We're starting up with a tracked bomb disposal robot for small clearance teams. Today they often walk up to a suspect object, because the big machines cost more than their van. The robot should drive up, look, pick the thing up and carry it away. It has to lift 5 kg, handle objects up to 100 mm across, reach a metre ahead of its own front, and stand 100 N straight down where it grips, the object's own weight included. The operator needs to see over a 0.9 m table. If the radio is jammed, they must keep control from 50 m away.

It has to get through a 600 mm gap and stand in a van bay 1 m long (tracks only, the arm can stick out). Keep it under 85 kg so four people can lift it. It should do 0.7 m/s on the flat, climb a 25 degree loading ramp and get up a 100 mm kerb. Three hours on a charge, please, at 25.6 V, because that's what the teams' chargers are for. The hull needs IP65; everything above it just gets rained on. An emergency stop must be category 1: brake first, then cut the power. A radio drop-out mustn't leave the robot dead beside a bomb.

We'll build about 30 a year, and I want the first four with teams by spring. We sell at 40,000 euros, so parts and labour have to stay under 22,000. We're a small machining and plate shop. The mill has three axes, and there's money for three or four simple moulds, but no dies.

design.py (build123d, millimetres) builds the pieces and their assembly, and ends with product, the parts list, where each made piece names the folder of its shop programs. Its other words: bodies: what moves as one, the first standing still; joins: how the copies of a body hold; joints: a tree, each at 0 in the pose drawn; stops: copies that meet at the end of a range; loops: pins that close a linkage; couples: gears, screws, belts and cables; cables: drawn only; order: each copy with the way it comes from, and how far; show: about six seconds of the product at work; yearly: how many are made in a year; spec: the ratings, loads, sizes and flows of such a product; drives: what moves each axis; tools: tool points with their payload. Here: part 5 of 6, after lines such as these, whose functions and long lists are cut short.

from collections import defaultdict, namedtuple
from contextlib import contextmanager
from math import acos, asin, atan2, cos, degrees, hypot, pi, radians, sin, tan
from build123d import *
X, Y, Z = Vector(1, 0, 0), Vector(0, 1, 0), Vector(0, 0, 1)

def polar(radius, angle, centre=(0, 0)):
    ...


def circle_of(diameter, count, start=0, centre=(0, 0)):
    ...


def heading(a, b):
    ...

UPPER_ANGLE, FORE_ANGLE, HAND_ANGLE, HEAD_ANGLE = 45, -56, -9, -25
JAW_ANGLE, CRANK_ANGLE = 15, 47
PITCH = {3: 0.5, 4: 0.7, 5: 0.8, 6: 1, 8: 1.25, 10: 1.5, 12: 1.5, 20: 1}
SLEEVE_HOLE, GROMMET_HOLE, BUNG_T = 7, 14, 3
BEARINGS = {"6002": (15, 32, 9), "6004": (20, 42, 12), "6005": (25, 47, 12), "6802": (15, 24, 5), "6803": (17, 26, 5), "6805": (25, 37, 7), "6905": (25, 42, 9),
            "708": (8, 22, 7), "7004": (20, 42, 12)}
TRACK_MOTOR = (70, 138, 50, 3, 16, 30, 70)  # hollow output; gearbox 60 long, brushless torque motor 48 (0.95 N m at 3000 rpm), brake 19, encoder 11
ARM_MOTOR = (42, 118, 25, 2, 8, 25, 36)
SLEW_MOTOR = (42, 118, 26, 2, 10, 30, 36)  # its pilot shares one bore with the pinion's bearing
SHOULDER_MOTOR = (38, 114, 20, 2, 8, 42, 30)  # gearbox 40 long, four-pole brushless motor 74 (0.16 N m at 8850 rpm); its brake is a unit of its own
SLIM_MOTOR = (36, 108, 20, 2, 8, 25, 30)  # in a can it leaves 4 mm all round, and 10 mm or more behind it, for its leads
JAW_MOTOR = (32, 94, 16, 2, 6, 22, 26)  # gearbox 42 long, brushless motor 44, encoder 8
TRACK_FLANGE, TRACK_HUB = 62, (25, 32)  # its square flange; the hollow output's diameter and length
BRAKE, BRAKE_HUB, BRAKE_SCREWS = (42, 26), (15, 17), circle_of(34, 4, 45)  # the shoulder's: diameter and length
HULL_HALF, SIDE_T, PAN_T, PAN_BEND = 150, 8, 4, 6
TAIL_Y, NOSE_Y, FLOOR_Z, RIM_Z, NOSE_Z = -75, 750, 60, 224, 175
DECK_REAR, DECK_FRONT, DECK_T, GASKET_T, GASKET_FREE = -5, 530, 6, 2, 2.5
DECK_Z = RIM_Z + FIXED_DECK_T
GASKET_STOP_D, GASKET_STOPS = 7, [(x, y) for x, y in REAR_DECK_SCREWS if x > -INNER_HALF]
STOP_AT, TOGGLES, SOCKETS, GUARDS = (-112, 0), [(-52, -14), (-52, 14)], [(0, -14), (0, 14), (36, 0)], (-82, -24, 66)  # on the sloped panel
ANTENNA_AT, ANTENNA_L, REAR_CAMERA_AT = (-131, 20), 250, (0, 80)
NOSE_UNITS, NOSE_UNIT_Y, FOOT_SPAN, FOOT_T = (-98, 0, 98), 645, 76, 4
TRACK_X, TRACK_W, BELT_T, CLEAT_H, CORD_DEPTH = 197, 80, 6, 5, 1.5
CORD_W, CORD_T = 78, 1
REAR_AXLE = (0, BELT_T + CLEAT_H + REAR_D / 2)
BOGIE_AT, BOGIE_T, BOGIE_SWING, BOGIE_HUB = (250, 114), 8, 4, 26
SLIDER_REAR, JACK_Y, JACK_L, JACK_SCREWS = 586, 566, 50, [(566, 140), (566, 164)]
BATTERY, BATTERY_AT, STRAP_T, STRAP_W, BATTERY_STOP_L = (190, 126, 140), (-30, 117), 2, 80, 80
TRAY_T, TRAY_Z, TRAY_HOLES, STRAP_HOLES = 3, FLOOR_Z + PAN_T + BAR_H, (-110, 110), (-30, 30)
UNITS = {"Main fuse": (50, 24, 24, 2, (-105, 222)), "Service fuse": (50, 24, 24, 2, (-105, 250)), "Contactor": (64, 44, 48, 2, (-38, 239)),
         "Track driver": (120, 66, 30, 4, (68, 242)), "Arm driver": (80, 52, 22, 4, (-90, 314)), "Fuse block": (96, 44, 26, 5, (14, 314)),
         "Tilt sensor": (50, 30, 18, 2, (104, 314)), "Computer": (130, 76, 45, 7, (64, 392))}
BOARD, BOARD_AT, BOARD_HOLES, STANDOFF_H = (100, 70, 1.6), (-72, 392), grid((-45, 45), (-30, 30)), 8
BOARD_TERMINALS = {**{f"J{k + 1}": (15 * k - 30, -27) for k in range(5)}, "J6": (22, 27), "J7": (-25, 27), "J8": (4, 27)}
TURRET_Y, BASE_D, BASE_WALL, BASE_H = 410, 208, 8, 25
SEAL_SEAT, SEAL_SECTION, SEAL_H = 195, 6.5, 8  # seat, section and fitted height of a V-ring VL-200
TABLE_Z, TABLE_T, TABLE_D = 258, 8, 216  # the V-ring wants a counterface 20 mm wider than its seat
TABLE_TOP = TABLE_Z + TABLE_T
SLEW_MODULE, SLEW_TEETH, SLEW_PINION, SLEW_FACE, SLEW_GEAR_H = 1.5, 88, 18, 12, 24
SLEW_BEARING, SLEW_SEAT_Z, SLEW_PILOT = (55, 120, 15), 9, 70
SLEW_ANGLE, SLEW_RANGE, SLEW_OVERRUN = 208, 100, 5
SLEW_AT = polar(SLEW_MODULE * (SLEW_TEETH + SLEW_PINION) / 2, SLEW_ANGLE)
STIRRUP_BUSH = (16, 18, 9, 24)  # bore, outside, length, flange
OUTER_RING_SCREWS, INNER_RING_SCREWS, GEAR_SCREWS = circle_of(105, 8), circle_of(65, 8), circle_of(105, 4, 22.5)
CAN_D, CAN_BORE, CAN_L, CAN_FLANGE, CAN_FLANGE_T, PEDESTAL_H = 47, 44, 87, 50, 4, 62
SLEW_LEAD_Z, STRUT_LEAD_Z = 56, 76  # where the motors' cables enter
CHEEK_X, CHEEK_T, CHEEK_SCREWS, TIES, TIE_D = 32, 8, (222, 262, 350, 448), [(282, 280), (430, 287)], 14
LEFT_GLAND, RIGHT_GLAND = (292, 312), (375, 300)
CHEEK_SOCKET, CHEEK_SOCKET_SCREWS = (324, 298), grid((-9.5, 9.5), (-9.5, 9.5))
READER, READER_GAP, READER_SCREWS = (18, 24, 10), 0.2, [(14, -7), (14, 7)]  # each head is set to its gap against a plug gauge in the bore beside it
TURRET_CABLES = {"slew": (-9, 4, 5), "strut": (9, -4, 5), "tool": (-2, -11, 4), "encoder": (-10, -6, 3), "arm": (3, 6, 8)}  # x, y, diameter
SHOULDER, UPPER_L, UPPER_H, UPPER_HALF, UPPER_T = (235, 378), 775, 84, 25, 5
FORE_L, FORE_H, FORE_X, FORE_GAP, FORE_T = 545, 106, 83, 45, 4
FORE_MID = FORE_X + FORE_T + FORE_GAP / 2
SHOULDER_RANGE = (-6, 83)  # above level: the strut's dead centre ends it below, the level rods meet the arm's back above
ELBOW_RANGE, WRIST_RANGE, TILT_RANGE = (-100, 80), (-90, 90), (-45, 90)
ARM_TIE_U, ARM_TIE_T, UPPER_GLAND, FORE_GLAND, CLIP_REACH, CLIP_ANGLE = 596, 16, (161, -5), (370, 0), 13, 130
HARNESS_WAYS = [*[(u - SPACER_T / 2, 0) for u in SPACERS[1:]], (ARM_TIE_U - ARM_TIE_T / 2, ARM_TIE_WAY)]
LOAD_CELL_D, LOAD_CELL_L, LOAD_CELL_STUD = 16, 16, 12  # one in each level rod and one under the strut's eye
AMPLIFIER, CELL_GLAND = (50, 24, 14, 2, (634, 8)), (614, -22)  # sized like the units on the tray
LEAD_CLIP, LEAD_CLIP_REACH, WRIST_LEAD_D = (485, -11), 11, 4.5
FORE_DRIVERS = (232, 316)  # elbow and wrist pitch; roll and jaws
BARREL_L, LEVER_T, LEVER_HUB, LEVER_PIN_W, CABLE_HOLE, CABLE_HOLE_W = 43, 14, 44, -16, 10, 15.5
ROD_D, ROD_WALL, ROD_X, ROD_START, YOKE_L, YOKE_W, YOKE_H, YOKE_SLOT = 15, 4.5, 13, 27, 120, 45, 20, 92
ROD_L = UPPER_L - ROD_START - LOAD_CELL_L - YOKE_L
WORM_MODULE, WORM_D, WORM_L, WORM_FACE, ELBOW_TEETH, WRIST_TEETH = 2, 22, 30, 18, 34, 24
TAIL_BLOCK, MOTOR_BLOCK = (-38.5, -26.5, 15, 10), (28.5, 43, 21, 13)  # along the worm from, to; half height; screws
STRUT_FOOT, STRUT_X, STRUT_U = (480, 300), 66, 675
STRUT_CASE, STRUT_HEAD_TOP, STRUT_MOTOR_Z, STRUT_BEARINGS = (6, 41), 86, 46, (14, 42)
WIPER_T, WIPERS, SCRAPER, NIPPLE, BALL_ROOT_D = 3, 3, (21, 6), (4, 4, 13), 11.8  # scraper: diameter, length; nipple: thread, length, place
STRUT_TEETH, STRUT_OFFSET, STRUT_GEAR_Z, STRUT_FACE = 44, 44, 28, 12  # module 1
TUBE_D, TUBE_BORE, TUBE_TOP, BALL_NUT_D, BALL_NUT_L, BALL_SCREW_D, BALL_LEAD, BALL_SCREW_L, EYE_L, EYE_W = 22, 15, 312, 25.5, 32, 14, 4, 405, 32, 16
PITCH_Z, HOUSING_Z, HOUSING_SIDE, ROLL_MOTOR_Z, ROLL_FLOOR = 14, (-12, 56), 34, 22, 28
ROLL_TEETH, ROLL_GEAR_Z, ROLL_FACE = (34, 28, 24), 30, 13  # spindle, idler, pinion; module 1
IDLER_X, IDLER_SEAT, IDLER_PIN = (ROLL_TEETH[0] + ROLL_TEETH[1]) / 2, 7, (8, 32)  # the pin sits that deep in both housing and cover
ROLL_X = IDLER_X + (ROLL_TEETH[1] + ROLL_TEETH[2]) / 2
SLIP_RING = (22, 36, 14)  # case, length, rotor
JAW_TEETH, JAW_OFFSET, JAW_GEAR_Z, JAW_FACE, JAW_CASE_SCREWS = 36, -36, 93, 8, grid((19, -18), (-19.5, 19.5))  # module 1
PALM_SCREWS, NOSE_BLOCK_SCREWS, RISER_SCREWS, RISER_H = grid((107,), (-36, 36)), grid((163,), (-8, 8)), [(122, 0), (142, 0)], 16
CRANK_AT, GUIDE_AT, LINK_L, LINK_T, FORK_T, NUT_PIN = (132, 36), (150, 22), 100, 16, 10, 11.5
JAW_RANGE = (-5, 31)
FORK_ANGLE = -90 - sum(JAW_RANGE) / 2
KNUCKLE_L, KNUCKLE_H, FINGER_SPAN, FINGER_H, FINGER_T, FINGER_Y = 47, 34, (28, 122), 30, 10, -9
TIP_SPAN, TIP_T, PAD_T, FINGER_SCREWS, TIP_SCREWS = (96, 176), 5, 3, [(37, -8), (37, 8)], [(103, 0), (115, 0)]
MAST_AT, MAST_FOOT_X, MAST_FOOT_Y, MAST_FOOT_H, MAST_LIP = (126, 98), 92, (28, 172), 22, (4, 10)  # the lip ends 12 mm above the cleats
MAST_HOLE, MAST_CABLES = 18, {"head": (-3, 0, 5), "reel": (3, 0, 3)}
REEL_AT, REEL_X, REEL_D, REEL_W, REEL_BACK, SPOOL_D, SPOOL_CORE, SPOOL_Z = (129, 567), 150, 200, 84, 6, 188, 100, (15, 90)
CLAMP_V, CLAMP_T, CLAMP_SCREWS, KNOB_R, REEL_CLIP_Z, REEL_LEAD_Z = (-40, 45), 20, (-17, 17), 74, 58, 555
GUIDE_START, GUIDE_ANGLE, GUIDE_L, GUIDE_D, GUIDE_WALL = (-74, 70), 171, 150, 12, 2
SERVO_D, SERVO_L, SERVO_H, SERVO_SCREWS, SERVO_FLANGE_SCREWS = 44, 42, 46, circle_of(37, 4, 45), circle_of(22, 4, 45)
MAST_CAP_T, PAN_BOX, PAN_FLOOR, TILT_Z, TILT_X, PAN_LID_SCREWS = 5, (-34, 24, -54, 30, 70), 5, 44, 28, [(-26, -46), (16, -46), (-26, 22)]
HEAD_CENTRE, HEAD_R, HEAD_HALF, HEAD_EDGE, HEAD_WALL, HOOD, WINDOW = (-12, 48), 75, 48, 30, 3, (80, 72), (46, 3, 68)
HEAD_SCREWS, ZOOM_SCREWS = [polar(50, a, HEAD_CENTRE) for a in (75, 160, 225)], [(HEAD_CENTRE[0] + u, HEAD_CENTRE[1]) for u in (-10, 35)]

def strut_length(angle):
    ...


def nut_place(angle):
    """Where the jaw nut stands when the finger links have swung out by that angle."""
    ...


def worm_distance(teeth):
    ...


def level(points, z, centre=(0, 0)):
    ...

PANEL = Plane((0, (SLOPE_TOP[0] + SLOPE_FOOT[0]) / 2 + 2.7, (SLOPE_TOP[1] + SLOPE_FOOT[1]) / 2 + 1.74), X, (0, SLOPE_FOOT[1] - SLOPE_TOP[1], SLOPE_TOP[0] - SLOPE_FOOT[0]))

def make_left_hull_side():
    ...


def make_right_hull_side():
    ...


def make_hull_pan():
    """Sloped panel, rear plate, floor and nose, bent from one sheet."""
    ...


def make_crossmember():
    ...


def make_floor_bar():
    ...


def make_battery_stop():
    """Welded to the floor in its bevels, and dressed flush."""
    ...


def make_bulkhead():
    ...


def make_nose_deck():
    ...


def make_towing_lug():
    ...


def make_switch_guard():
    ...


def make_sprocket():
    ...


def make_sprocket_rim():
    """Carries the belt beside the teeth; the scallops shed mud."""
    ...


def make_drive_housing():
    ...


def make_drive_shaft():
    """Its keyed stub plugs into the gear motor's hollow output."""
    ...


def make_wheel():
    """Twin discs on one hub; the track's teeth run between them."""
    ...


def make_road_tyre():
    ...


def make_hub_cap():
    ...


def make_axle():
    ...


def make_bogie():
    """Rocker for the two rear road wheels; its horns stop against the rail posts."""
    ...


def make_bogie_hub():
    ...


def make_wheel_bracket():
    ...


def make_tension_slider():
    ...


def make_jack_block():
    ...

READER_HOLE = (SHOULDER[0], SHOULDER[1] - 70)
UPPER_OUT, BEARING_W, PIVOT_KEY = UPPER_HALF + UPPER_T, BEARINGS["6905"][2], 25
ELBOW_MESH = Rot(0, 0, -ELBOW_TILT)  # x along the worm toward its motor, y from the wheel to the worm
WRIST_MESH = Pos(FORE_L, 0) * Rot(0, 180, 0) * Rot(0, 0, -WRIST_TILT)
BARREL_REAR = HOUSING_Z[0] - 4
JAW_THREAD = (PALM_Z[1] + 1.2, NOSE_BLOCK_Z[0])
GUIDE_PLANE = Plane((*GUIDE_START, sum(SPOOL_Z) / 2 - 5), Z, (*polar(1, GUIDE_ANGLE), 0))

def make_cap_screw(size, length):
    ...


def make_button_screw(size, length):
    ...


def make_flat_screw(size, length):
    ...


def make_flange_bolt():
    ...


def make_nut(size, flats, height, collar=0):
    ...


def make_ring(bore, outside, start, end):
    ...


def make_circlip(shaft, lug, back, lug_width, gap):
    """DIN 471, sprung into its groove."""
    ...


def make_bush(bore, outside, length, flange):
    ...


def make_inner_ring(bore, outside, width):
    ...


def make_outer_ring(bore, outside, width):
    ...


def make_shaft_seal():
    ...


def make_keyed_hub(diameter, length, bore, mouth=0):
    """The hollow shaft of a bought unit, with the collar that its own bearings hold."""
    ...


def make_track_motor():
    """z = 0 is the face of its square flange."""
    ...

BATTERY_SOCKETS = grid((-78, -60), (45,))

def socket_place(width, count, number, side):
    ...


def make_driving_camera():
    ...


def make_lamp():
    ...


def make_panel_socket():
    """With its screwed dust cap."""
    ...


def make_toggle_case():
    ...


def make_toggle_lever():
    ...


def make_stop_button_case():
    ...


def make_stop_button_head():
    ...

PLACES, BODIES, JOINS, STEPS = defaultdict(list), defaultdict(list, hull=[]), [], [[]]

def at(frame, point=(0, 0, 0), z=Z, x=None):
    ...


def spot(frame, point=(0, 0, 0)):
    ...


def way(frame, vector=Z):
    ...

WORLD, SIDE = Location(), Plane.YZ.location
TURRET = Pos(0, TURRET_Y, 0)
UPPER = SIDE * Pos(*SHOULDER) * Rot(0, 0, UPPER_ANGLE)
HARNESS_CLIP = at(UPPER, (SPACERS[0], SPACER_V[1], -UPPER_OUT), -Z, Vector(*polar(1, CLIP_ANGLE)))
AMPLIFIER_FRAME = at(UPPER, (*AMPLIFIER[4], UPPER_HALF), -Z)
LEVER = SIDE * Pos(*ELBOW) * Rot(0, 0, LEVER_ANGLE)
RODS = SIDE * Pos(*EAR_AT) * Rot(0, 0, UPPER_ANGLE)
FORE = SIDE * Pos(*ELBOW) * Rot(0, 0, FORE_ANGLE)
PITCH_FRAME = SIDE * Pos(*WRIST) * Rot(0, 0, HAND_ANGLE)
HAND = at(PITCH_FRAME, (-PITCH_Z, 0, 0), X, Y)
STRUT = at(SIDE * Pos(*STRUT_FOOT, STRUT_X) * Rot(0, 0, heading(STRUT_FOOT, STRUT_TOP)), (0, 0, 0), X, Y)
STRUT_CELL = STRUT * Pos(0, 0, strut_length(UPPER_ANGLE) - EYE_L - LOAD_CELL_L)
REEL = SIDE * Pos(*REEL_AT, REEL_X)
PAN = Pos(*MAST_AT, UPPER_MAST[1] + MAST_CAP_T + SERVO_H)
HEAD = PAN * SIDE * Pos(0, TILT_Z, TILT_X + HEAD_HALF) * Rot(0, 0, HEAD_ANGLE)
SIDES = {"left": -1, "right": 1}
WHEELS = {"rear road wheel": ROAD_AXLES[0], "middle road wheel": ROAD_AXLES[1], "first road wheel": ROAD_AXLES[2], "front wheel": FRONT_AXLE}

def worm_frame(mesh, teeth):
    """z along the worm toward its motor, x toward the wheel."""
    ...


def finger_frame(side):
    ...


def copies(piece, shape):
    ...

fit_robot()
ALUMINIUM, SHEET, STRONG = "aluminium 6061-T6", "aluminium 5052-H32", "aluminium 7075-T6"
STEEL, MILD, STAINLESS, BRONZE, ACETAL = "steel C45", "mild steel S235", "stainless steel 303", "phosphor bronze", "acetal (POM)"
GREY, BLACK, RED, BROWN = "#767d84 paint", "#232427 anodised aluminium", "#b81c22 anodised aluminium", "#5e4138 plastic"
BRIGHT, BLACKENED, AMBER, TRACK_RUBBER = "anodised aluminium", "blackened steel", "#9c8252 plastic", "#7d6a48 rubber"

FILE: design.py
MADE = {
    (SHEET, GREY): ["Hull pan", "Left hull side", "Right hull side", "Nose deck", "Towing lug", "Deck", "Rear deck", "Mast deck"],
    (ALUMINIUM, GREY): ["Crossmember", "Floor bar", "Battery stop", "Bulkhead", "Sprocket", "Drive housing"],
    ("aluminium 6061-T4", GREY): ["Switch guard"],
    (SHEET, "aluminium"): ["Battery strap", "Electronics tray"],
    ("phenolic laminate", BROWN): ["Wheel"],
    (ALUMINIUM, BRIGHT): ["Side rail", "Level rod", "Palm block", "Palm plate", "Nose block", "Strut nose"],
    (STRONG, RED): ["Finger tip"],
    (STRONG, BRIGHT): ["Rail post", "Finger crank", "Finger link", "Finger"],
    (STRONG, BLACK): ["Axle", "Wrist shaft", "Level lever", "Wheel bracket", "Tension slider", "Jack block"],
    (ALUMINIUM, RED): ["Motor can", "Roll barrel", "Knuckle", "Jaw motor guard"],
    (ALUMINIUM, BLACK): ["Hub cap", "Turret base", "Cable tube", "Turret table", "Motor pedestal", "Left cheek", "Right cheek", "Strut bracket", "Turret tie", "Shoulder cover",
                         "Bearing cup", "Bearing cap", "Elbow barrel", "Shoulder spacer", "Shoulder hub", "Left arm plate", "Right arm plate", "Arm spacer", "Arm cover", "Arm tie",
                         "Rod spacer", "Middle rod spacer", "Strut case", "Strut head", "Left forearm plate", "Right forearm plate", "Forearm channel", "Worm tail block",
                         "Worm motor block", "Wrist housing", "Wrist cover", "Gripper collar", "Camera riser", "Mast foot", "Mast socket", "Lower mast", "Upper mast",
                         "Mast collar", "Mast cap", "Reel clamp", "Reel axle", "Rod yoke", "Strut sheath", "Slip ring lid"],
    (ALUMINIUM, "aluminium"): ["Cable guide", "Guide sleeve", "Reel knob", "Seam bar", "Pinion stirrup"],
    (MILD, BLACKENED): ["Bogie", "Bogie hub"],
    (STEEL, BLACKENED): ["Drive shaft", "Shoulder shaft", "Elbow shaft", "Strut tube", "Roll spindle"],  # black zinc plate
    (STEEL, "zinc steel"): ["Strut pin"],
    (STAINLESS, "stainless steel"): ["Jaw screw"],
    (STEEL, "steel"): ["Slew gear", "Strut gear", "Strut pinion", "Roll pinion", "Jaw gear"],
    ("alloy steel 42CrMo4", "steel"): ["Slew pinion", "Roll idler"],
    (BRONZE, "bronze"): ["Jaw nut", "Strut eye"],
    (ACETAL, AMBER): ["Sprocket rim", "Rail tip"],
    (ACETAL, "black plastic"): ["Slip ring can", "Strut tail cap"],
    ("PA12", "black plastic"): ["Elbow end cover", "Wrist end cover", "Reel shroud", "Spool", "Reel cap", "Pan box", "Pan lid", "Left head shell", "Right head shell"],
    ("rubber", TRACK_RUBBER): ["Track"],
    ("rubber", "black rubber"): ["Road tyre", "Front tyre", "Finger pad", "Heel pad"],
    ("rubber EPDM", "black rubber"): ["Deck gasket", "Turret bung", "Mast bung"],
    ("foam", "black rubber"): ["Battery pad"],
    ("felt", "grey felt"): ["Drag felt", "Screw wiper"],
    ("FR4", "green plastic"): ["Power board"],
}
SCREWS = {"Cap": "ISO4762", "Button": "ISO7380", "Flat": "ISO10642", "Set": "ISO4026", "Tapping": "TAPPING"}
MOTORS = {"Track": (TRACK_MOTOR, "300 W brushless, 34:1, 88 rpm, 28 N m, with keyed hollow output, brake and encoder", 2450),
          "Slew": (SLEW_MOTOR, "40 W, 17 rpm, 13 N m, with brake and encoder", 720),
          "Shoulder": (SHOULDER_MOTOR, "150 W brushless, 13:1, 680 rpm, 1.8 N m, with Hall sensors and long shaft", 640), "Elbow": (ARM_MOTOR, "120 W, 85 rpm, 10 N m, with brake and encoder", 800),
          "Wrist": (ARM_MOTOR, "80 W, 80 rpm, 6.5 N m, with brake and encoder", 750), "Roll": (SLIM_MOTOR, "20 W, 15 rpm, 8 N m, with brake and absolute multi-turn encoder", 600),
          "Jaw": (JAW_MOTOR, "45 W brushless, 100 rpm, 3.2 N m, with absolute multi-turn encoder", 370)}


def threads(size, spots, along, pitch=None, male=False):
    return [{"male": male, "d": size, "pitch": pitch or PITCH[size], "from": list(p), "to": list(Vector(p) + along)} for p in spots]


def stud(size, start, end, pitch=None):
    return threads(size, [(0, 0, start)], Z * (end - start), pitch, male=True)


def bought(title, finish="steel", grams=None, **more):
    return {"bought": title, "finish": finish, **({"grams": grams} if grams else {}), **more}


def pair(pieces, title, finishes, grams, first=(), second=()):
    return {piece: bought(title, finish, mass, **({"threads": cut} if cut else {})) for piece, finish, mass, cut in zip(pieces, finishes, grams, (first, second))}


ORIGIN = [(0, 0, 0)]
PIECES = {piece: {"folder": piece.lower().replace(" ", "_"), "material": material, "finish": finish} for (material, finish), pieces in MADE.items() for piece in pieces}
PIECES["Jaw screw"]["threads"] = stud(12, *JAW_THREAD)
PIECES["Jaw nut"]["threads"] = threads(12, [(0, 0, 7)], Z * -14)
PIECES |= {piece: {"bought": f"{SCREWS[piece.split()[0]]} {piece.split()[2]}", "finish": "stainless steel"} for piece in PLACES if piece.split()[0] in SCREWS}
PIECES |= {f"Bearing {size} {ring} ring": {"bought": f"BEARING {size}"} for size in ("6002", "6004", "6005", "6802", "6803", "6805") for ring in ("outer", "inner")}
for size, title, grams in (("6905", "sealed ball bearing 6905-2RS", (27, 15)), ("708", "angular contact ball bearing 708", (8, 4)),
                           ("7004", "angular contact ball bearing 7004 AC, 25 degrees, static 6 kN", (42, 26))):
    PIECES |= pair((f"Bearing {size} outer ring", f"Bearing {size} inner ring"), "{}, {} x {} x {}".format(title, *BEARINGS[size]), ("steel", "steel"), grams)
for axis, (sizes, rating, grams) in MOTORS.items():
    PIECES |= pair((f"{axis} motor", f"{axis} motor shaft"), f"planetary gear motor {sizes[0]} mm, 24 V {rating}", ("dark grey paint", "steel"), (grams, sizes[4] ** 2 // 4),
                   threads(3 if sizes[6] < sizes[0] else 5, level(circle_of(sizes[6], 4, 45), 0), Z * -8))
PIECES |= {
    **pair(("Shoulder brake", "Shoulder brake hub"), "sealed permanent-magnet power-off brake 42 x 26, 24 V 9 W, 2.2 N m, keyed bore 8", (BLACKENED, "steel"), (195, 20),
           threads(3, level(BRAKE_SCREWS, 0), Z * -8)),
    "Load cell": bought("sealed in-line load cell 16 x 16 with M8 studs, 5 kN in tension and compression, 0.25 %", "stainless steel", 28,
                        threads=stud(8, 0, -LOAD_CELL_STUD) + stud(8, LOAD_CELL_L, LOAD_CELL_L + LOAD_CELL_STUD)),
    "Load amplifier": bought("potted three-channel strain gauge amplifier with CAN, 12 V 1 W", "black plastic", 30),
    "Thread scraper": bought("thread-form scraper for a 14 x 4 ball track, 21 x 6, acetal", "white plastic", material=ACETAL),
    "Grease nipple": bought("flush funnel grease nipple M4, headless", "brass", threads=stud(NIPPLE[0], 0, -NIPPLE[1])),
    **pair(("Slewing outer ring", "Slewing inner ring"), "bolted crossed roller bearing 55 x 120 x 15, static 29.5 kN", ("steel", "steel"), (631, 369),
           second=threads(5, level(INNER_RING_SCREWS, SLEW_BEARING[2]), Z * -SLEW_BEARING[2])),
    **pair(("Ball screw", "Ball nut"), f"stainless ball screw 14 x 4 with a screw-in nut, {BALL_SCREW_L} long, 8 kN", ("steel", "steel"), (415, 80),
           threads(8, ORIGIN, Z * -(LOAD_CELL_STUD + 3)), stud(20, 0, -10) + threads(NIPPLE[0], [(BALL_NUT_D / 2, 0, NIPPLE[2])], X * -(NIPPLE[1] + 1))),
    **pair(("Thrust bearing", "Thrust bearing washer"), "needle thrust bearing AXK1528 with washers and shims, 15 x 28 x 6, static 36 kN", ("steel", "steel"), (14, 3)),
    "Needle bearing": bought("drawn cup needle bearing HK1512, 15 x 21 x 12", grams=11),
    "Worm": bought("worm of a matched worm gear set, module 2, one start, 22 mm, case-hardened and ground with its journals", material="steel 16MnCr5"),
    **{f"{joint} wheel": bought(f"throated worm wheel of a matched worm gear set, module 2, {teeth} teeth, {worm_distance(teeth):g} mm centres, CuSn12Ni, hub finished to order", "bronze", material=BRONZE)
       for joint, teeth in (("Elbow", ELBOW_TEETH), ("Wrist", WRIST_TEETH))},
    "Track cord": bought(f"endless rubberised aramid cord ply {CORD_W} x {CORD_T}, breaks at 30 kN", TRACK_RUBBER, material="cloth"),
    **pair(("Rod end", "Rod end ball"), "ball-jointed rod eye with M8 stud, bore 8, 10 kN", ("zinc steel", "steel"), (25, 8), threads(8, [(17, 0, 0)], X * 25, male=True)),
    **pair(("Slip ring case", "Slip ring rotor"), "capsule slip ring 22 mm, 18 ways, 2 A", ("black plastic", "black plastic"), (22, 6)),
    **pair(("Servo case", "Servo flange"), "sealed hollow-shaft servo actuator 44 mm, 24 V 8 W, 1.5 N m, with encoder and CAN driver", (BLACK, BRIGHT), (150, 20),
           threads(3, level(SERVO_SCREWS, 0), Z * 7), threads(3, level(SERVO_FLANGE_SCREWS, SERVO_H), Z * -3.9)),
    **pair(("Toggle case", "Toggle lever"), "sealed toggle switch, M12 bush, 28 V 15 A", ("black plastic", "chrome"), (24, 4), stud(12, -PAN_T, 8, 0.75)),
    **pair(("Reset case", "Reset lever"), "sealed momentary toggle switch, M12 bush, 28 V 15 A", ("black plastic", "chrome"), (24, 4), stud(12, -PAN_T, 8, 0.75)),
    **pair(("Stop button case", "Stop button head"), "latching emergency stop button 16 mm, 2 NC, 24 V 3 A, IP65", ("black plastic", "red plastic"), (14, 4), stud(16, 0, -12, 1)),
    "Panel nut M12": bought("thin panel nut M12x0.75", "nickel", threads=threads(12, ORIGIN, Z * 2.5, 0.75)),
    "Panel nut M16": bought("thin panel nut M16x1", "nickel", threads=threads(16, ORIGIN, Z * 3, 1)),
    "Panel socket": bought("sealed keyed panel socket M12 with dust cap, 8 ways", "nickel", 25, threads=stud(12, 0, -16, 0.75)),
    "Charging socket": bought("sealed keyed panel socket M12 with dust cap, T-coded, 4 ways, 12 A", "nickel", 25, threads=stud(12, 0, -16, 0.75)),
    "Tool socket": bought("sealed keyed flange socket, 4 ways", "nickel", 18),
    "Antenna": bought("whip antenna 433 MHz, 50 ohm, with bulkhead foot", "black plastic", 85, threads=stud(12, 0, -15, 0.75)),
    "Lamp": bought("sealed LED lamp 24 V 5 W on a foot", RED, 130),
    "Driving camera": bought("sealed driving camera 12 V 2 W on a foot", "black plastic", 190),

    "Gripper camera": bought("sealed gripper camera with LED ring, 12 V 2 W", "black plastic", 90, threads=threads(4, level(RISER_SCREWS, 0), Z * 7)),
    "Zoom camera": bought("10x zoom block camera 12 V 4 W", "dark grey plastic", 210, threads=threads(3, level(ZOOM_SCREWS, -25), Z * 7)),
    "Window": bought("glass window 46 x 3", "clear", 12, material="glass"),
    "Battery": bought("LiFePO4 battery 25.6 V 25 Ah, 60 A, with protection board, thermistor, handle and keyed sockets", "dark blue plastic", 7000),
    "Main fuse": bought("fuse holder with 50 A fuse, 32 V", "black plastic", 40),
    "Service fuse": bought("fuse holder with 10 A fuse, 32 V", "black plastic", 30),
    "Fuse block": bought("blade fuse block with a minus bar, 32 V, four ways: 20 A, 15 A, 3 A, 3 A", "black plastic", 100),
    "Tilt sensor": bought("two-axis inclinometer with gyroscope and CAN, 12 V", "black plastic", 40),
    "Contactor": bought("contactor 24 V coil, 80 A", "black plastic", 190),
    "Track driver": bought("dual motor driver 24 V 2 x 30 A with brake outputs, encoder inputs, quick-stop input and CAN", BLACK, 260),
    "Arm driver": bought("dual motor driver 24 V 2 x 15 A with brake outputs, encoder inputs and CAN", BLACK, 110),
    "Computer": bought("cased computer 12 V 12 W with radio modem and video encoder", "dark grey paint", 420),
    "Encoder reader": bought("absolute magnetic encoder read head 5 V", "black plastic", 9),
    "Encoder ring": bought("magnetic encoder ring on a hub, bore 25", "steel", 35),
    "Slew encoder ring": bought("magnetic encoder ring, bore 40", "steel", 40),
    "Control cable": bought("control cable 4 mm, 60 m", "black rubber", 1100, material="rubber"),
    "Shaft seal": bought("rotary shaft seal 30 x 47 x 7, type AS, nbr", "black rubber", material="rubber NBR"),
    "Turret seal": bought(f"V-ring seal VL-200, bore 180 when free, stretched on to a {SEAL_SEAT} mm seat, nbr", "black rubber", material="rubber NBR"),
    "Wrist gland": bought("low nickel-plated gland M12 x 1.5 for 4 to 5 mm leads, 17 high, IP68", "nickel", 12, threads=stud(12, 0, -5)),
    "Lead clip": bought("nylon loop clamp for two 4.5 mm leads, 10 wide, M4", "black plastic", material="PA6"),
    "Gasket stop": bought(f"stainless spacer sleeve 4.3 x {GASKET_STOP_D} x {GASKET_T}", "stainless steel"),
    "Harness clip": bought("plastic-coated steel loop clamp for an 8 mm harness, 12 wide, M5", "zinc steel", 6),
    **{f"Grommet {panel}": bought(f"rubber grommet for a {GROMMET_HOLE} mm hole, bore 9, {panel} mm panel", "black rubber", material="rubber") for panel in (FORE_T, UPPER_T, CHEEK_T)},
    **{f"Sleeve grommet {size}": bought(f"rubber sleeve grommet for {size} mm cable", "black rubber", material="rubber") for size in (2.5, 3, 4, 5)},
    "Bush 15": bought("flanged composite bush 15 x 17 x 12, flange 23", "bronze"),
    "Bush 16": bought("flanged composite bush {} x {} x {}, flange {}".format(*STIRRUP_BUSH), "bronze"),
    "Bush 10": bought("flanged composite bush 10 x 12 x 7, flange 18", "bronze"),
    "Bush 8": bought("flanged composite bush 8 x 10 x 7.5, flange 15", "bronze"),
    "Circlip 25": bought("shaft circlip DIN 471 25 x 1.2, groove 23.9 x 1.3", BLACKENED, material="spring steel"),
    "Circlip 20": bought("shaft circlip DIN 471 20 x 1.2, groove 19 x 1.3", BLACKENED, material="spring steel"),
    "E-clip": {"bought": "DIN6799 5"},
    "Key 8x7x25": bought("parallel key DIN6885 A 8 x 7 x 25, steel C45"),
    "Key 5x5x28": bought("parallel key DIN6885 A 5 x 5 x 28, steel C45"),
    "Key 3x3x10": bought("parallel key DIN6885 A 3 x 3 x 10, steel C45"),
    "Key 2x2x6": bought("parallel key DIN6885 A 2 x 2 x 6, steel C45"),
    "Flange bolt": bought("hex flange bolt M8 x 80, class 8.8, zinc plated, DIN 6921", "zinc steel", threads=stud(8, -58, -80)),
    "Jack screw": bought(f"fully threaded socket cap screw M6 x {JACK_L}, A2", "stainless steel", threads=stud(6, 0, -JACK_L)),
    "Thumb screw": bought("knurled thumb screw M6 x 16, with collar, head 24 x 15", BLACKENED, threads=stud(6, 0, -16)),
    "Trunnion screw": bought("shoulder screw 10 x 10, M8, 12.9", BLACKENED, threads=stud(8, -10, -23)),
    "Yoke screw": bought("shoulder screw 8 x 45, M6, 12.9", BLACKENED, threads=stud(6, -45, -56)),
    "Idler pin": bought("hardened and ground dowel pin {} m6 x {}, ISO 8734".format(*IDLER_PIN)),
    "Ear screw": bought("shoulder screw 8 x 80, M6, 12.9, zinc flake", "zinc steel", threads=stud(6, -80, -91)),
    "Tray stud": bought("shoulder screw 5 x 3.5, M4", "stainless steel", threads=stud(4, -3.5, -10.5)),
    "Link pin": bought("hardened headed pin 6 x 34, stainless 420, with a groove for an E-clip", "stainless steel"),
    "Lever pin": bought("coiled spring pin 8 x 40, ISO 8750", material="spring steel"),
    "Fork pin": {"bought": "ISO2338 5x24"},
    "Block dowel": {"bought": "ISO2338 6x10"},
    "Stirrup dowel": {"bought": "ISO2338 4x16"},
    "Deck dowel": {"bought": "ISO2338 4x16"},
    "Dog screw": bought("dog point set screw ISO 4028 M6 x 8, A2", "stainless steel", threads=stud(6, 0, -5)),
    "Shim ring": bought("shim ring 20 x 28 x 1, steel, DIN 988"),
    "Wave washer": bought("wave spring washer for bearing 6000, 25.6 x 21.4 x 0.3, 40 N", material="spring steel", flexible=True),
    "Jam nut": {"bought": "ISO4032 M6"},
    "Lock nut M6": {"bought": "ISO7040 M6"},
    "Large washer": bought("large or penny washer ISO7093 M6, 18 x 1.6, zinc steel", "zinc steel"),
    "Board spacer": bought("nylon spacer sleeve 3.2 x 6 x 8", "white plastic", material="PA6"),
}


# ---------------------------------------------------------------- mechanism
def hinge(title, on, moves, frame, span=None, **more):
    """A hinge about the frame's z axis."""
    return {"name": title, "type": "hinge", "on": on, "moves": moves, "at": spot(frame), "axis": way(frame), **({"range": list(span)} if span else {}), **more}


def slide(title, on, moves, frame, span):
    return hinge(title, on, moves, frame, span) | {"type": "slide"}


def loop(first, second, frame, **more):
    return {"between": [first, second], "at": spot(frame), "axis": way(frame), **more}


def couple(follows, drive, ratio, follower, driver, **more):
    return {"follows": follows, "drive": drive, "ratio": ratio, "between": [follower, driver], **more}


def drive(joint, motor, rated, peak, speed, brake=False, copy=1):
    case, output = ("Servo case", "Servo flange") if motor == "Servo" else (f"{motor} motor", f"{motor} motor shaft")
    return {"joint": joint, "by": [f"{case}-{copy}", f"{output}-{copy}"], "rated": rated, "peak": peak, "speed": speed, "brake": brake}


def first(body, piece):
    return next(copy for copy in BODIES[body] if piece in copy)


def from_pose(span, pose, measure=lambda angle: angle):
    return sorted(round(measure(end) - measure(pose), 3) for end in span)


JOINTS, STOPS, LOOPS, COUPLES = [], [], [], []
for number, (title, side) in enumerate(SIDES.items()):
    across = lambda axle: SIDE * Pos(*axle, side * TRACK_X)
    bogie, sprocket = f"{title} bogie", f"{title} drive"
    JOINTS += [hinge(f"{title} track", "hull", sprocket, across(REAR_AXLE)), hinge(bogie, "hull", bogie, across(BOGIE_AT), (-BOGIE_SWING, BOGIE_SWING), holds_by="load")]
    STOPS += [{"joint": bogie, "at": end, "between": [first(bogie, "Bogie-"), f"Rail post-{3 * number + post}"]} for post, end in ((1, -BOGIE_SWING), (2, BOGIE_SWING))]
    for k, (wheel, axle) in enumerate(WHEELS.items()):
        wheel = f"{title} {wheel}"
        JOINTS.append(hinge(wheel, bogie if k < 2 else "hull", wheel, across(axle)))
        COUPLES.append({"follows": wheel, "drive": f"{title} track", "between": [first(wheel, "tyre"), first(sprocket, "Sprocket-")], "belt": f"Track-{number + 1}"})

JOINTS += [
    hinge("turret", "hull", "turret", TURRET * Pos(0, 0, TABLE_Z), (-SLEW_RANGE, SLEW_RANGE)),  # 5 degrees further on, the stirrup meets a stop screw
    hinge("slew pinion", "turret", "slew pinion", TURRET * Pos(*SLEW_AT, TABLE_Z)),
    hinge("shoulder", "turret", "upper arm", UPPER, from_pose(SHOULDER_RANGE, UPPER_ANGLE)),
    hinge("strut foot", "turret", "strut", SIDE * Pos(*STRUT_FOOT, STRUT_X), from_pose(SHOULDER_RANGE, UPPER_ANGLE, lambda a: heading(STRUT_FOOT, polar(STRUT_U, a, SHOULDER)))),
    slide("strut stroke", "strut", "strut screw", STRUT, from_pose(SHOULDER_RANGE, UPPER_ANGLE, strut_length)),
    hinge("strut tube", "strut", "strut tube", STRUT),
    hinge("strut pinion", "strut", "strut pinion", STRUT * Pos(STRUT_OFFSET, 0)),
    hinge("level rods", "turret", "rods", RODS, from_pose(SHOULDER_RANGE, UPPER_ANGLE)),
    hinge("level lever", "upper arm", "elbow shaft", LEVER, from_pose(SHOULDER_RANGE, UPPER_ANGLE, lambda a: -a)),
    # The elbow's range counts from level; with the upper arm raised high, the controller stops the forearm short of it
    hinge("elbow", "elbow shaft", "forearm", FORE * Pos(0, 0, FORE_MID), from_pose(ELBOW_RANGE, FORE_ANGLE)),
    hinge("elbow worm", "forearm", "elbow worm", worm_frame(ELBOW_MESH, ELBOW_TEETH)),
    hinge("wrist pitch", "forearm", "wrist", PITCH_FRAME * Pos(0, 0, FORE_MID), from_pose(WRIST_RANGE, HAND_ANGLE - FORE_ANGLE)),
    hinge("wrist worm", "forearm", "wrist worm", worm_frame(WRIST_MESH, WRIST_TEETH)),
    hinge("wrist roll", "wrist", "gripper", HAND),
    hinge("roll idler", "wrist", "roll idler", HAND * Pos(IDLER_X, 0)),
    hinge("roll pinion", "wrist", "roll pinion", HAND * Pos(ROLL_X, 0)),
    slide("jaws", "gripper", "jaw nut", HAND, from_pose(JAW_RANGE, JAW_ANGLE, nut_place)),
    hinge("jaw screw", "gripper", "jaw screw", HAND),
    hinge("jaw pinion", "gripper", "jaw pinion", HAND * Pos(JAW_OFFSET, 0)),
    hinge("reel", "hull", "spool", REEL, holds_by=["Drag felt-1", "Spool-1"]),
    hinge("camera pan", "hull", "pan box", PAN, (-180, 180)),
    hinge("camera tilt", "pan box", "camera", HEAD, from_pose(TILT_RANGE, HEAD_ANGLE)),
]
LOOPS += [loop("strut screw", "upper arm", UPPER * Pos(STRUT_U, 0, STRUT_X)), loop("rods", "elbow shaft", RODS * Pos(UPPER_L, 0))]
for title, side in SIDES.items():
    frame, swing = finger_frame(-side), from_pose(JAW_RANGE, JAW_ANGLE)
    JOINTS += [hinge(f"{title} crank", "gripper", f"{title} crank", frame * Pos(*CRANK_AT), swing), hinge(f"{title} link", "gripper", f"{title} link", frame * Pos(*GUIDE_AT), swing),
               hinge(f"{title} finger", f"{title} crank", f"{title} finger", frame * Pos(*polar(LINK_L, JAW_ANGLE, CRANK_AT)), (-swing[1], -swing[0]))]
    LOOPS += [loop(f"{title} link", f"{title} finger", frame * Pos(*polar(LINK_L, JAW_ANGLE, GUIDE_AT))),
              loop(f"{title} crank", "jaw nut", frame * Pos(nut_place(JAW_ANGLE), NUT_PIN), type="slot", along=way(frame, Vector(*polar(1, JAW_ANGLE + FORK_ANGLE))))]
COUPLES += [
    couple("slew pinion", "turret", SLEW_TEETH / SLEW_PINION, "Slew pinion-1", "Slew gear-1"),
    couple("strut tube", "strut stroke", -360 / BALL_LEAD, "Ball nut-1", "Ball screw-1", unit=True),
    couple("strut pinion", "strut tube", -1, "Strut pinion-1", "Strut gear-1"),
    couple("elbow worm", "elbow", -ELBOW_TEETH, "Worm-1", "Elbow wheel-1"),
    couple("wrist worm", "wrist pitch", -WRIST_TEETH, "Worm-2", "Wrist wheel-1"),
    couple("roll idler", "wrist roll", -ROLL_TEETH[0] / ROLL_TEETH[1], "Roll idler-1", "Roll spindle-1"),
    couple("roll pinion", "roll idler", -ROLL_TEETH[1] / ROLL_TEETH[2], "Roll pinion-1", "Roll idler-1"),
    couple("jaw screw", "jaws", -360 / PITCH[12], "Jaw screw-1", "Jaw nut-1"),
    couple("jaw pinion", "jaw screw", -1, "Jaw gear-2", "Jaw gear-1"),
]
JAWS_SHUT, JAWS_OPEN = from_pose(JAW_RANGE, JAW_ANGLE, nut_place)
GRIP = spot(HAND, (0, 0, polar(LINK_L, JAW_ANGLE, CRANK_AT)[0] + (FINGER_SPAN[1] + TIP_SPAN[1]) / 2))  # between the middles of the pads

# ---------------------------------------------------------------- harness
def run(body, frame, *points):
    return [[body, spot(frame, p)] for p in points]


def in_hull(*points):
    return run("hull", WORLD, *points)


def cable(diameter, *runs, colour="black"):
    return {"d": diameter, "finish": f"{colour} rubber", "through": sum(runs, [])}


def coil(diameter, centre, angles, heights):
    """Slack that lies in loose turns about an upright axis, from one angle and height to another."""
    (start, end), (z0, z1) = angles, heights
    steps = abs(end - start) // 30
    return in_hull(*[(*polar(diameter / 2, start + (end - start) * k / steps, centre), z0 + (z1 - z0) * k / steps) for k in range(steps + 1)])


def plug(piece, number, side):
    """Out of a socket of a unit on the tray, counted from the left; side -1 is the rear row."""
    _, width, height, count, place = UNITS[piece]
    return run("hull", Pos(*place, TRAY_Z + TRAY_T + height) * Pos(*socket_place(width, count, number, side)), (0, 0, -4), (0, 0, 16))


def forearm_plug(driver, number, side, toward, shift=0):
    """Out of a socket of a driver in the forearm, bending over toward an angle."""
    _, width, height, count, _ = UNITS["Arm driver"]
    socket = FORE * Pos(FORE_DRIVERS[driver] + shift, 0, FORE_X + FORE_T + height) * Pos(*socket_place(width, count, number, side))
    return run("forearm", socket * Rot(0, 0, toward), (0, 0, -4), (0, 0, 0), (4, 0, 10), (14, 0, 14))


def motor_lead(body, face, start, length, diameter=SLIM_MOTOR[0]):
    """Inside a can the cores lie flat beside the motor, from the grommet to the sockets in its tail; z runs back from the motor's face, y toward the grommet."""
    ring = (CAN_BORE + diameter) / 4
    return cable(2, run(body, face, (0, ring, start), (0, ring, length - 10), (0, ring, length), (0, ring - 2, length + 5), (0, ring - 7, length + 7), (0, ring - 12, length + 5), (0, ring - 14, length)))


def header(reference):
    """Out of one of the power board's terminals."""
    x, y = BOARD_TERMINALS[reference]
    return run("hull", Pos(*BOARD_AT, TRAY_Z + TRAY_T + STANDOFF_H + BOARD[2]), (x, y, 0.5), (x, y, 30))


def behind_panel(point, depth):
    return run("hull", PANEL.location, (*point, -depth), (*point, -depth - 18))


def jumper(diameter, start, end, colour="black"):
    (x0, y0, z0), (x1, y1, z1) = start[-1][1], end[-1][1]
    return cable(diameter, start, in_hull(((x0 + x1) / 2, (y0 + y1) / 2, max(z0, z1) + 18)), end[::-1], colour=colour)


def past_battery(side, z):
    x = -134 if side < 0 else 95
    return in_hull((x - side * 14, 22, z), (x, 50, z), (x, 120, z), (x, 184, z), (x - side * 8, 254, z))


def up_the_turret(title):
    x, y, _ = TURRET_CABLES[title]
    return in_hull((x, TURRET_Y + y, 196)) + run("turret", TURRET, (x, y, 230), (x, y, TABLE_Z), (x, y, TABLE_TOP + 1), (x, y, TABLE_TOP + 8))


def up_the_mast(title, top):
    x = MAST_CABLES[title][0]
    return in_hull((112 + x, 290, 185), (120 + x, 240, 196), (124 + x, 190, 208)) + run("hull", Pos(*MAST_AT), (x, 50, 210), (x, 18, 210), (x, 4, 215), (x, 0, 225), (x, 0, 236), (x, 0, 254), (x, 0, 400), (x, 0, top))


def on_turret(*points):
    return run("turret", WORLD, *points)


def in_forearm(*points):
    return run("forearm", FORE * Pos(0, 0, FORE_MID), *points)


def to_wrist(number, side, *points):
    """From the second driver through the forearm's grommet and along its plate to a clip near the pitch axis; the bight beyond the clip is long enough for the wrist's whole range."""
    u, v, lying = FORE_GLAND[0], side * 2.35, FORE_X - FORE_MID - 3.35
    return (forearm_plug(1, number, side, side * -20) + in_forearm((u - 15, v * 2, 13), (u - 4, v, 8), (u, v, -2), (u, v, -18), (u, v, -28), (u + 5, v, -40), (u + 20, v, -45), (u + 60, v, -35))
            + in_forearm(*[(LEAD_CLIP[0] + past, v, lying) for past in (-16, -5, 5)], (LEAD_CLIP[0] + 16, 1.5 * v, lying - 3), (LEAD_CLIP[0] + 28, 5 * v, lying - 11)) + run("wrist", HAND, *points))


def amplifier_plug(number, side):
    _, width, height, count, _ = AMPLIFIER
    return run("upper arm", AMPLIFIER_FRAME * Pos(*socket_place(width, count, number, side), height), (0, 0, -4), (0, 0, 8))


def through_elbow(y):
    """One of the harness's three leads, from the end of its sleeve through the elbow's shaft into the forearm."""
    near, far = CABLE_HOLE_W, FORE_MID - CABLE_HOLE_W
    return (SLEEVE_END + run("upper arm", UPPER, *[(u, v, near + y) for u, v in LEVER_BIGHT])
            + run("elbow shaft", LEVER * Pos(0, y), (-52, 14, near), (-32, 0, near), (-13, 0, near), (-3, 0, near + 3), (0, 0, near + 13), (0, 0, far - 13), (-3, 0, far - 3), (-13, 0, far), (-24, 0, far))
            + in_forearm(*[(u, v - y, w) for u, v, w in ELBOW_BIGHT]))


SLEEVE_START, SLEEVE_END = in_hull((14, 372, 172)), run("upper arm", UPPER, (660, -22, 11))
TOOL_SPLICE, PAN_SPLICE, TILT_SPLICE = in_hull((-3, 386, 170)), run("hull", PAN, (0, 0, -SERVO_H - 10)), run("pan box", PAN, (-27, 0, 34))
BRAKE_SPLICE = run("strut", STRUT * Pos(STRUT_OFFSET, 0, STRUT_LEAD_Z), (62, 0, -18))
# Slack for each joint's whole range: the strut's lead and the lever's are longest with the arm down, the harness with the arm up, the elbow's leads with the forearm up
STRUT_BIGHT = [(68, 364, 303), (79, 336, 315), (77, 319, 345), (70, 336, 377), (66, 372, 388)]
SHOULDER_BIGHT = [(-70, 293, 316), (-99, 294, 345), (-100, 295, 390)]
LEVER_BIGHT = [(679, -20), (694, -10), (708, -4), (721, -11), (726, -24), (732, -37)]
ELBOW_BIGHT = [(45, -14, -17), (57, -21, -12), (61, -25, 0), (65, -27, 13), (76, -28, 18), (87, -28, 13), (91, -28, 0), (95, -28, -13), (106, -28, -18), (117, -28, -13), (121, -28, 0),
               (125, -28, 12), (137, -28, 17), (156, -31, 15)]
# The head's lead is longest with the upper mast drawn out; the two leads of the hatch lie in loops on the battery, and stay plugged in while it is taken off
MAST_COIL_D, HATCH_COIL_D = 18, 106
ANTENNA_COIL = coil(HATCH_COIL_D, (ANTENNA_AT[0] + HATCH_COIL_D / 2, 78), (180, -180), (212, 218))
REAR_CAMERA_COIL = coil(HATCH_COIL_D, (17, 136), (-90, 360), (216, 211))
MAST_RUN = up_the_mast("head", REEL_LEAD_Z) + coil(MAST_COIL_D, MAST_AT, (180, 180 + 3 * 360), (585, 855))
MOTOR_TAIL = MOTOR_BLOCK[1] + ARM_MOTOR[1]

# Rails: battery 25.6 V, 60 A -> 50 A fuse -> contactor -> track driver and fuse block (6 mm2). Fuse block: 20 A -> arm driver on the tray (2.5 mm2), 15 A -> the two arm drivers in the
# forearm (1.5 mm2), 3 A -> pan and tilt servos, 3 A -> tool socket (0.5 mm2). Battery -> 10 A fuse -> charging socket and power board, 24 V 3 A -> 12 V 3 A (2.1 A drawn) for computer, tilt sensor,
# load amplifier and cameras, and from it 5 V 0.3 A for the computer's outputs. The computer commands drivers, servos and tool over CAN; each driver feeds its own encoders and brakes.
# Track motors, brakes and encoders: track driver, 25 A peak each, 8 mm cables. Slew and shoulder motors, brakes and joint encoders: the tray's arm driver, 12 A peak, 5 mm cables.
# The arm's harness is an 8 mm sleeve round two 1.5 mm2 cores and a 4.5 mm lead of three pairs: CAN, and the gripper camera's video and 12 V. Its crimped contacts are threaded through
# the arm and then latched into their plugs. Elbow and wrist motors, brakes and joint encoders: first forearm driver, 8 A peak. Roll motor with its brake, and jaw motor: second forearm
# driver, 4 A peak. The camera's pairs loop on from plug to plug, and cross the wrist's slip ring with the jaws' cores (two ways a pole).
# The three load cells: bridge amplifier in the upper arm, spliced to the harness's CAN and 12 V pairs, which stay live in a stop.
# Zoom camera: computer, by the mast cable. Lamps: power board. Control cable: through the reel's slip ring.
# Stop circuit on the power board: main switch and stop button feed a self-holding relay, which the reset switch, or the computer at the operator's command, pulls in. A second relay in
# series follows the computer's watchdog and holds no state, so that after a drop-out or a reboot the operator starts the drives again by radio or cable; a pressed stop button can't be
# overridden. Either relay opens the track driver's quick-stop input, which it passes on over CAN: all drives ramp down in 1 s and then set their brakes. A third relay, held by a
# capacitor alone, drops the contactor about 2 s later and cuts the drives and the tool socket (stop category 1). Cameras and radio stay on.
PLUS, MINUS = [run("hull", Pos(*BATTERY_AT, FLOOR_Z + PAN_T + BATTERY[2]) * Pos(*p), (0, 0, -10), (0, 0, -3), (0, 6, 10), (0, 20, 15), (0, 34, 8)) for p in BATTERY_SOCKETS]
CABLES = [
    cable(6, PLUS, plug("Main fuse", 0, -1)[::-1], colour="red"),
    cable(6, MINUS, in_hull((-60, 250, 175)), plug("Fuse block", 1, -1)[::-1]),
    jumper(6, plug("Main fuse", 1, -1), plug("Contactor", 0, -1), "red"),
    jumper(6, plug("Contactor", 1, -1), plug("Track driver", 0, -1), "red"),
    jumper(6, plug("Contactor", 1, 1), plug("Fuse block", 2, -1), "red"),
    jumper(6, plug("Fuse block", 3, -1), plug("Track driver", 1, -1)),
    jumper(6, plug("Fuse block", 0, 1), plug("Arm driver", 3, -1), "red"),
    jumper(4, plug("Main fuse", 0, 1), plug("Service fuse", 0, 1), "red"),
    jumper(3, plug("Service fuse", 1, 1), header("J1"), "red"),
    jumper(3, plug("Fuse block", 0, -1), header("J1")),
    jumper(3, plug("Contactor", 0, 1), header("J5")),
    jumper(3, header("J8"), plug("Track driver", 2, 1)),
    jumper(4, header("J6"), plug("Computer", 0, 1)),
    jumper(3, plug("Computer", 6, 1), plug("Tilt sensor", 1, 1)),
    jumper(3, plug("Tilt sensor", 1, -1), plug("Track driver", 2, -1)),
    jumper(3, plug("Track driver", 1, 1), plug("Arm driver", 2, -1)),
    *[cable(8, in_hull((side * 40, 0, REAR_AXLE[1] + TRACK_MOTOR[0] / 2), (side * 56, 4, 160)), past_battery(side, 150)[:4], in_hull(*over), plug("Track driver", socket, 1)[::-1])
      for side, socket, over in ((-1, 0, [(-100, 229, 172), (-6, 259, 165)]), (1, 3, [(92, 240, 158)]))],
    cable(3, behind_panel(TOGGLES[0], PAN_T + 20), past_battery(-1, 166), header("J2")[::-1]),
    cable(3, behind_panel(STOP_AT, 30), past_battery(-1, 174), header("J3")[::-1]),
    cable(3, behind_panel(TOGGLES[1], PAN_T + 20), past_battery(-1, 182), header("J4")[::-1]),
    cable(3, behind_panel(SOCKETS[1], 16), past_battery(-1, 158)[:4], in_hull((-112, 222, 150)), plug("Service fuse", 1, -1)[::-1], colour="red"),
    cable(3, behind_panel(SOCKETS[1], 16), past_battery(1, 158), plug("Fuse block", 4, -1)[::-1]),
    cable(4, behind_panel(SOCKETS[0], 16), past_battery(1, 166), plug("Computer", 3, -1)[::-1]),
    cable(4, behind_panel(SOCKETS[2], 16), past_battery(1, 176), plug("Computer", 4, -1)[::-1]),
    cable(3, run("hull", Pos(*ANTENNA_AT, DECK_Z), (0, 0, -15), (0, 0, -22), (0, 4, -31), (0, 14, -35), (0, 26, -30), (0, 40, -22)), ANTENNA_COIL, past_battery(-1, 194)[3:],
          in_hull((-20, 340, 185), (30, 400, 168)), plug("Computer", 2, 1)[::-1]),
    cable(4, in_hull((*REAR_CAMERA_AT, DECK_Z), (*REAR_CAMERA_AT, DECK_Z - 7), (6, 81, 218)), REAR_CAMERA_COIL, in_hull((64, 190, 209), (54, 270, 192)), plug("Computer", 2, -1)[::-1]),
    *[cable(4, in_hull((x, NOSE_UNIT_Y, NOSE_Z), (x, NOSE_UNIT_Y, NOSE_Z - 12), (x, 610, 146), (x * 0.6, 520, 150), (x * 0.5, 460, 158)), (header("J7") if x else plug("Computer", 1, 1))[::-1]) for x in NOSE_UNITS],
    cable(3, in_hull((40, TURRET_Y, RIM_Z - READER[2]), (40, TURRET_Y, 200), (-40, 350, 170)), plug("Arm driver", 0, 1)[::-1]),
    cable(5, plug("Arm driver", 2, 1), up_the_turret("slew"), on_turret((-12, 424, 320), (-26, 446, 346), (-48, 458, 340), (-66, 436, 324)),
          run("turret", TURRET * Pos(*SLEW_AT, TABLE_TOP + SLEW_LEAD_Z), (0, 36, 0), (0, 20, 0))),
    motor_lead("turret", TURRET * Pos(*SLEW_AT, TABLE_TOP), SLEW_LEAD_Z, SLEW_MOTOR[1]),
    cable(5, plug("Arm driver", 3, 1), up_the_turret("strut"), on_turret((12, 388, 294), (28, *RIGHT_GLAND), (46, *RIGHT_GLAND), *STRUT_BIGHT),
          BRAKE_SPLICE, run("strut", STRUT * Pos(STRUT_OFFSET, 0, STRUT_LEAD_Z), (36, 0, 0), (20, 0, 0))),
    motor_lead("strut", STRUT * Pos(STRUT_OFFSET, 0, STRUT_MOTOR_Z) * Rot(0, 0, -90), STRUT_LEAD_Z - STRUT_MOTOR_Z, SHOULDER_MOTOR[1], SHOULDER_MOTOR[0]),
    cable(3, BRAKE_SPLICE, run("strut", STRUT * Pos(STRUT_OFFSET, 0), (46, 0, 48), (39, 0, 28), (38, 0, 10), (34, 0, 2), (27, 0, -2), (BRAKE[0] / 2, 0, -2))),
    cable(3, plug("Fuse block", 1, 1), in_hull((-4, 360, 160)), TOOL_SPLICE, colour="red"),
    cable(3, plug("Computer", 0, -1), TOOL_SPLICE),
    cable(4, TOOL_SPLICE, up_the_turret("tool"), on_turret((0, 370, 294), (-6, 334, 298), (-18, *CHEEK_SOCKET), (-26, *CHEEK_SOCKET))),
    cable(3, plug("Arm driver", 1, 1), up_the_turret("encoder"), on_turret((8, 370, 312), (4, 270, 310), (-20, *READER_HOLE), (-42, *READER_HOLE), (-52, SHOULDER[0], 324), (-52.5, SHOULDER[0], 339.5))),
    cable(5, plug("Fuse block", 2, 1), in_hull((14, 344, 156)), SLEEVE_START, colour="red"),
    cable(4.5, plug("Computer", 1, -1), SLEEVE_START),
    cable(8, SLEEVE_START, in_hull((8, 400, 176)), up_the_turret("arm"), on_turret((4, 410, 298), (8, 386, 312), (16, 330, 314), (8, 301, 313), (-16, *LEFT_GLAND), (-40, *LEFT_GLAND), *SHOULDER_BIGHT),
          run("upper arm", HARNESS_CLIP, (CLIP_REACH, -34, 14), (CLIP_REACH, -8, 6.1), (CLIP_REACH, 8, 6.1)),
          run("upper arm", UPPER, (148, 43, -43), (166, 32, -54), (166, 8, -54), (*UPPER_GLAND, -35), (*UPPER_GLAND, -24), (170, -5, -6), (196, -4, 2)),
          run("upper arm", UPPER, *[(u + past, v, 0) for u, v in HARNESS_WAYS for past in (-24, -8, 4, 16, 32)]), SLEEVE_END, colour="grey"),
    *[cable(2.5, through_elbow(y), in_forearm((176, -30 - y, 13)), forearm_plug(0, 0, -1, 200, y)[::-1], colour=colour) for y, colour in ((-3.5, "red"), (3.5, "black"))],
    cable(4.5, through_elbow(0), in_forearm((186, -40, 13)), forearm_plug(0, 1, -1, 220)[::-1]),
    cable(4, forearm_plug(0, 3, -1, 0), forearm_plug(1, 0, -1, 180)[::-1], colour="red"),
    cable(4.5, forearm_plug(0, 3, 1, 0), forearm_plug(1, 0, 1, 180)[::-1]),
    cable(4.5, forearm_plug(0, 0, 1, 255), in_forearm((198, -8, 9)), run("forearm", worm_frame(ELBOW_MESH, ELBOW_TEETH), (0, 0, MOTOR_TAIL + 12), (0, 0, MOTOR_TAIL))),
    cable(4.5, forearm_plug(0, 2, 1, -50), in_forearm((275, 0, 13), (330, 14, 19)), run("forearm", worm_frame(WRIST_MESH, WRIST_TEETH), (-12, 10, MOTOR_TAIL + 14), (-12, 10, MOTOR_TAIL))),
    cable(3, forearm_plug(0, 2, -1, 240), in_forearm((210, -44, 15), (150, -44, 15), (50, -38, 16), (READER[1] / 2, -30, 17))),
    cable(3, forearm_plug(0, 1, 1, -60), in_forearm((270, -8, 16), (380, -32, 14), (490, -30, 16), (FORE_L - READER[1] / 2, -30, 17))),
    cable(WRIST_LEAD_D, to_wrist(2, -1, (-12, 60, -12), (-26, 48, -32), (-18, 39, -70), (-4, 37, -112), (0, 31, -131), (0, 18, -137), (0, 5, -130), (0, 0, -112), (0, 0, -90),
                                 (0, 0, BARREL_REAR - SLIP_RING[1])), colour="grey"),
    cable(WRIST_LEAD_D, to_wrist(2, 1, (44, 66, 26), (68, 63, 39), (90, 58, 25), (87, 54, 5), (70, 50, -1), (ROLL_X + 2, 41, 0), (ROLL_X, 30, 0), (ROLL_X, 20, 0))),
    cable(3, SLEEVE_END, run("upper arm", UPPER, (668, -14, 2), (660, -2, -6)), amplifier_plug(1, 1)[::-1]),
    cable(2.5, amplifier_plug(0, 1), run("upper arm", UPPER, (618, -4, 0), (613, -9, 9), (*CELL_GLAND, 19), (*CELL_GLAND, UPPER_HALF), (*CELL_GLAND, UPPER_OUT + 3), (614, -32, 44), (622, -50, 54)),
          run("strut screw", STRUT_CELL * Pos(-LOAD_CELL_D / 2, 0, LOAD_CELL_L / 2), (-24, -3, -6), (-10, 0, 0), (0, 0, 0))),
    *[cable(2.5, amplifier_plug(number, -1), run("upper arm", UPPER, (650, 12, w), (660, 22, w), (660, 36, w), (640, 46, side * ROD_X), (636, 62, side * ROD_X), (656, 66, side * ROD_X)),
            run("rods", RODS * Pos(ROD_START + ROD_L + LOAD_CELL_L / 2, -LOAD_CELL_D / 2, side * ROD_X), (-4, -12, 0), (0, 0, 0))) for number, side, w in ((0, -1, -10), (1, 1, -4))],
    motor_lead("wrist", at(HAND, (ROLL_X, 0, ROLL_MOTOR_Z), -Z, -X), ROLL_MOTOR_Z, SLIM_MOTOR[1]),
    *[cable(3, run("gripper", HAND, (0, side * 2, BARREL_REAR + 13), (0, side * 2, 60), (0, side * 2, 76), (0, side * 4.5, 82), (0, side * 11, 84), (0, side * 20, 84), *end))
      for side, end in ((1, [(-14, 31, 86), (-30, 30, 112), (JAW_OFFSET, 26, 150), (JAW_OFFSET, 14, 166)]), (-1, [(14, -30, 80), (38, -14, 74), (46, 0, 82), (46, 0, 94)]))],
    cable(4, plug("Computer", 5, -1), in_hull((100, 335, 176)), MAST_RUN[:1]),
    cable(3, plug("Fuse block", 4, 1), in_hull((84, 322, 172)), MAST_RUN[:1], colour="red"),
    cable(5, MAST_RUN, PAN_SPLICE),
    cable(2, PAN_SPLICE, run("hull", PAN, (4, 0, -SERVO_H - 2), (7.2, 0, 0.5 - SERVO_H))),
    cable(5, PAN_SPLICE, run("hull", PAN, (0, 0, -SERVO_H)), run("pan box", PAN, (0, 0, 2), (-10, 0, 14), (-23, 0, 20)), TILT_SPLICE),
    cable(2, TILT_SPLICE, run("pan box", PAN, (TILT_X - SERVO_H, 0, TILT_Z - 14))),
    cable(5, TILT_SPLICE, run("pan box", PAN, (TILT_X - SERVO_H, 0, TILT_Z), (0, 0, TILT_Z)),
          run("camera", HEAD, (0, 0, -HEAD_HALF), (0, 0, 12 - HEAD_HALF), (-14, 8, -31), (-44, 30, -28), (-54, 44, -10), (HEAD_CENTRE[0] - 28, HEAD_CENTRE[1], 0))),

    cable(3, plug("Computer", 6, -1), up_the_mast("reel", 520), run("hull", Pos(*MAST_AT, REEL_LEAD_Z), (0, 4, -8), (0, 12, 0), (0, 21, 0)), run("hull", REEL, (0, -2, -14), (0, 0, 4), (0, 0, REEL_CLIP_Z - 8))),
    cable(4, run("spool", REEL * Rot(0, 0, CRANK_ANGLE), (0, SLIP_RING[0] / 2, SPOOL_Z[1] - 20), (0, SPOOL_CORE / 2, SPOOL_Z[1] - 20))),
    cable(4, run("hull", REEL * GUIDE_PLANE.location, (0, 0, -20), (0, 0, GUIDE_L))),
]

if __name__ == "__main__":
    assembly = Compound(children=[
        *copies("Hull pan", make_hull_pan()),  # Hull pan
        *copies("Towing lug", make_towing_lug()),  # Towing lug
        *copies("Switch guard", make_switch_guard()),  # Switch guard
        *copies("Left hull side", make_left_hull_side()),  # Left hull side
        *copies("Floor bar", make_floor_bar()),  # Floor bar
        *copies("Crossmember", make_crossmember()),  # Crossmember
        *copies("Right hull side", make_right_hull_side()),  # Right hull side
        *copies("Battery stop", make_battery_stop()),  # Battery stop
        *copies("Bulkhead", make_bulkhead()),  # Bulkhead
        *copies("Nose deck", make_nose_deck()),  # Nose deck
        *copies("Toggle case", make_toggle_case()),  # Toggle case
        *copies("Toggle lever", make_toggle_lever()),  # Toggle lever
        *copies("Panel nut M12", make_nut(12, 15, 2.5)),  # Panel nut M12
        *copies("Reset case", make_toggle_case()),  # Reset case
        *copies("Reset lever", make_toggle_lever()),  # Reset lever
        *copies("Stop button case", make_stop_button_case()),  # Stop button case
        *copies("Stop button head", make_stop_button_head()),  # Stop button head
        *copies("Panel nut M16", make_nut(16, 19, 3)),  # Panel nut M16
        *copies("Panel socket", make_panel_socket()),  # Panel socket
        *copies("Charging socket", make_panel_socket()),  # Charging socket
        *copies("Sleeve grommet 4", make_ring(4.2, SLEEVE_HOLE + 0.4, -3, 0)),  # Sleeve grommet 4
        *copies("Lamp", make_lamp()),  # Lamp
        *copies("Button screw M4x8", make_button_screw(4, 8)),  # Button screw M4x8
        *copies("Driving camera", make_driving_camera()),  # Driving camera
        *copies("Track motor", make_track_motor()),  # Track motor
        *copies("Track motor shaft", make_keyed_hub(*TRACK_HUB, TRACK_MOTOR[4], TRACK_MOTOR[3] - 1)),  # Track motor shaft
        *copies("Drive housing", make_drive_housing()),  # Drive housing
        *copies("Bearing 6005 outer ring", make_outer_ring(*BEARINGS["6005"])),  # Bearing 6005 outer ring
        *copies("Bearing 6005 inner ring", make_inner_ring(*BEARINGS["6005"])),  # Bearing 6005 inner ring
        *copies("Shaft seal", make_shaft_seal()),  # Shaft seal
        *copies("Drive shaft", make_drive_shaft()),  # Drive shaft
        *copies("Circlip 25", make_circlip(25, 4.4, 3, 4, 4.2)),  # Circlip 25
        *copies("Cap screw M5x25", make_cap_screw(5, 25)),  # Cap screw M5x25
        *copies("Sprocket", make_sprocket()),  # Sprocket
        *copies("Sprocket rim", make_sprocket_rim()),  # Sprocket rim
        *copies("Cap screw M5x30", make_cap_screw(5, 30)),  # Cap screw M5x30
        *copies("Flat screw M6x14", make_flat_screw(6, 14)),  # Flat screw M6x14
        *copies("Wheel bracket", make_wheel_bracket()),  # Wheel bracket
        *copies("Button screw M8x16", make_button_screw(8, 16)),  # Button screw M8x16
        *copies("Button screw M8x10", make_button_screw(8, 10)),  # Button screw M8x10
        *copies("Tension slider", make_tension_slider()),  # Tension slider
        *copies("Button screw M8x20", make_button_screw(8, 20)),  # Button screw M8x20
        *copies("Jack block", make_jack_block()),  # Jack block
        *copies("Button screw M5x20", make_button_screw(5, 20)),  # Button screw M5x20
        *copies("Jack screw", make_cap_screw(6, JACK_L)),  # Jack screw
        *copies("Jam nut", make_nut(6, 10, 5.2)),  # Jam nut
        *copies("Bogie", make_bogie()),  # Bogie
        *copies("Bogie hub", make_bogie_hub()),  # Bogie hub
        *copies("Bush 15", make_bush(15, 17, 12, 23)),  # Bush 15
        *copies("Axle", make_axle()),  # Axle
        *copies("Flange bolt", make_flange_bolt()),  # Flange bolt
        *copies("Wheel", make_wheel()),  # Wheel
        *copies("Road tyre", make_road_tyre()),  # Road tyre
        *copies("Bearing 6002 outer ring", make_outer_ring(*BEARINGS["6002"])),  # Bearing 6002 outer ring
        *copies("Bearing 6002 inner ring", make_inner_ring(*BEARINGS["6002"])),  # Bearing 6002 inner ring
        *copies("Hub cap", make_hub_cap()),  # Hub cap
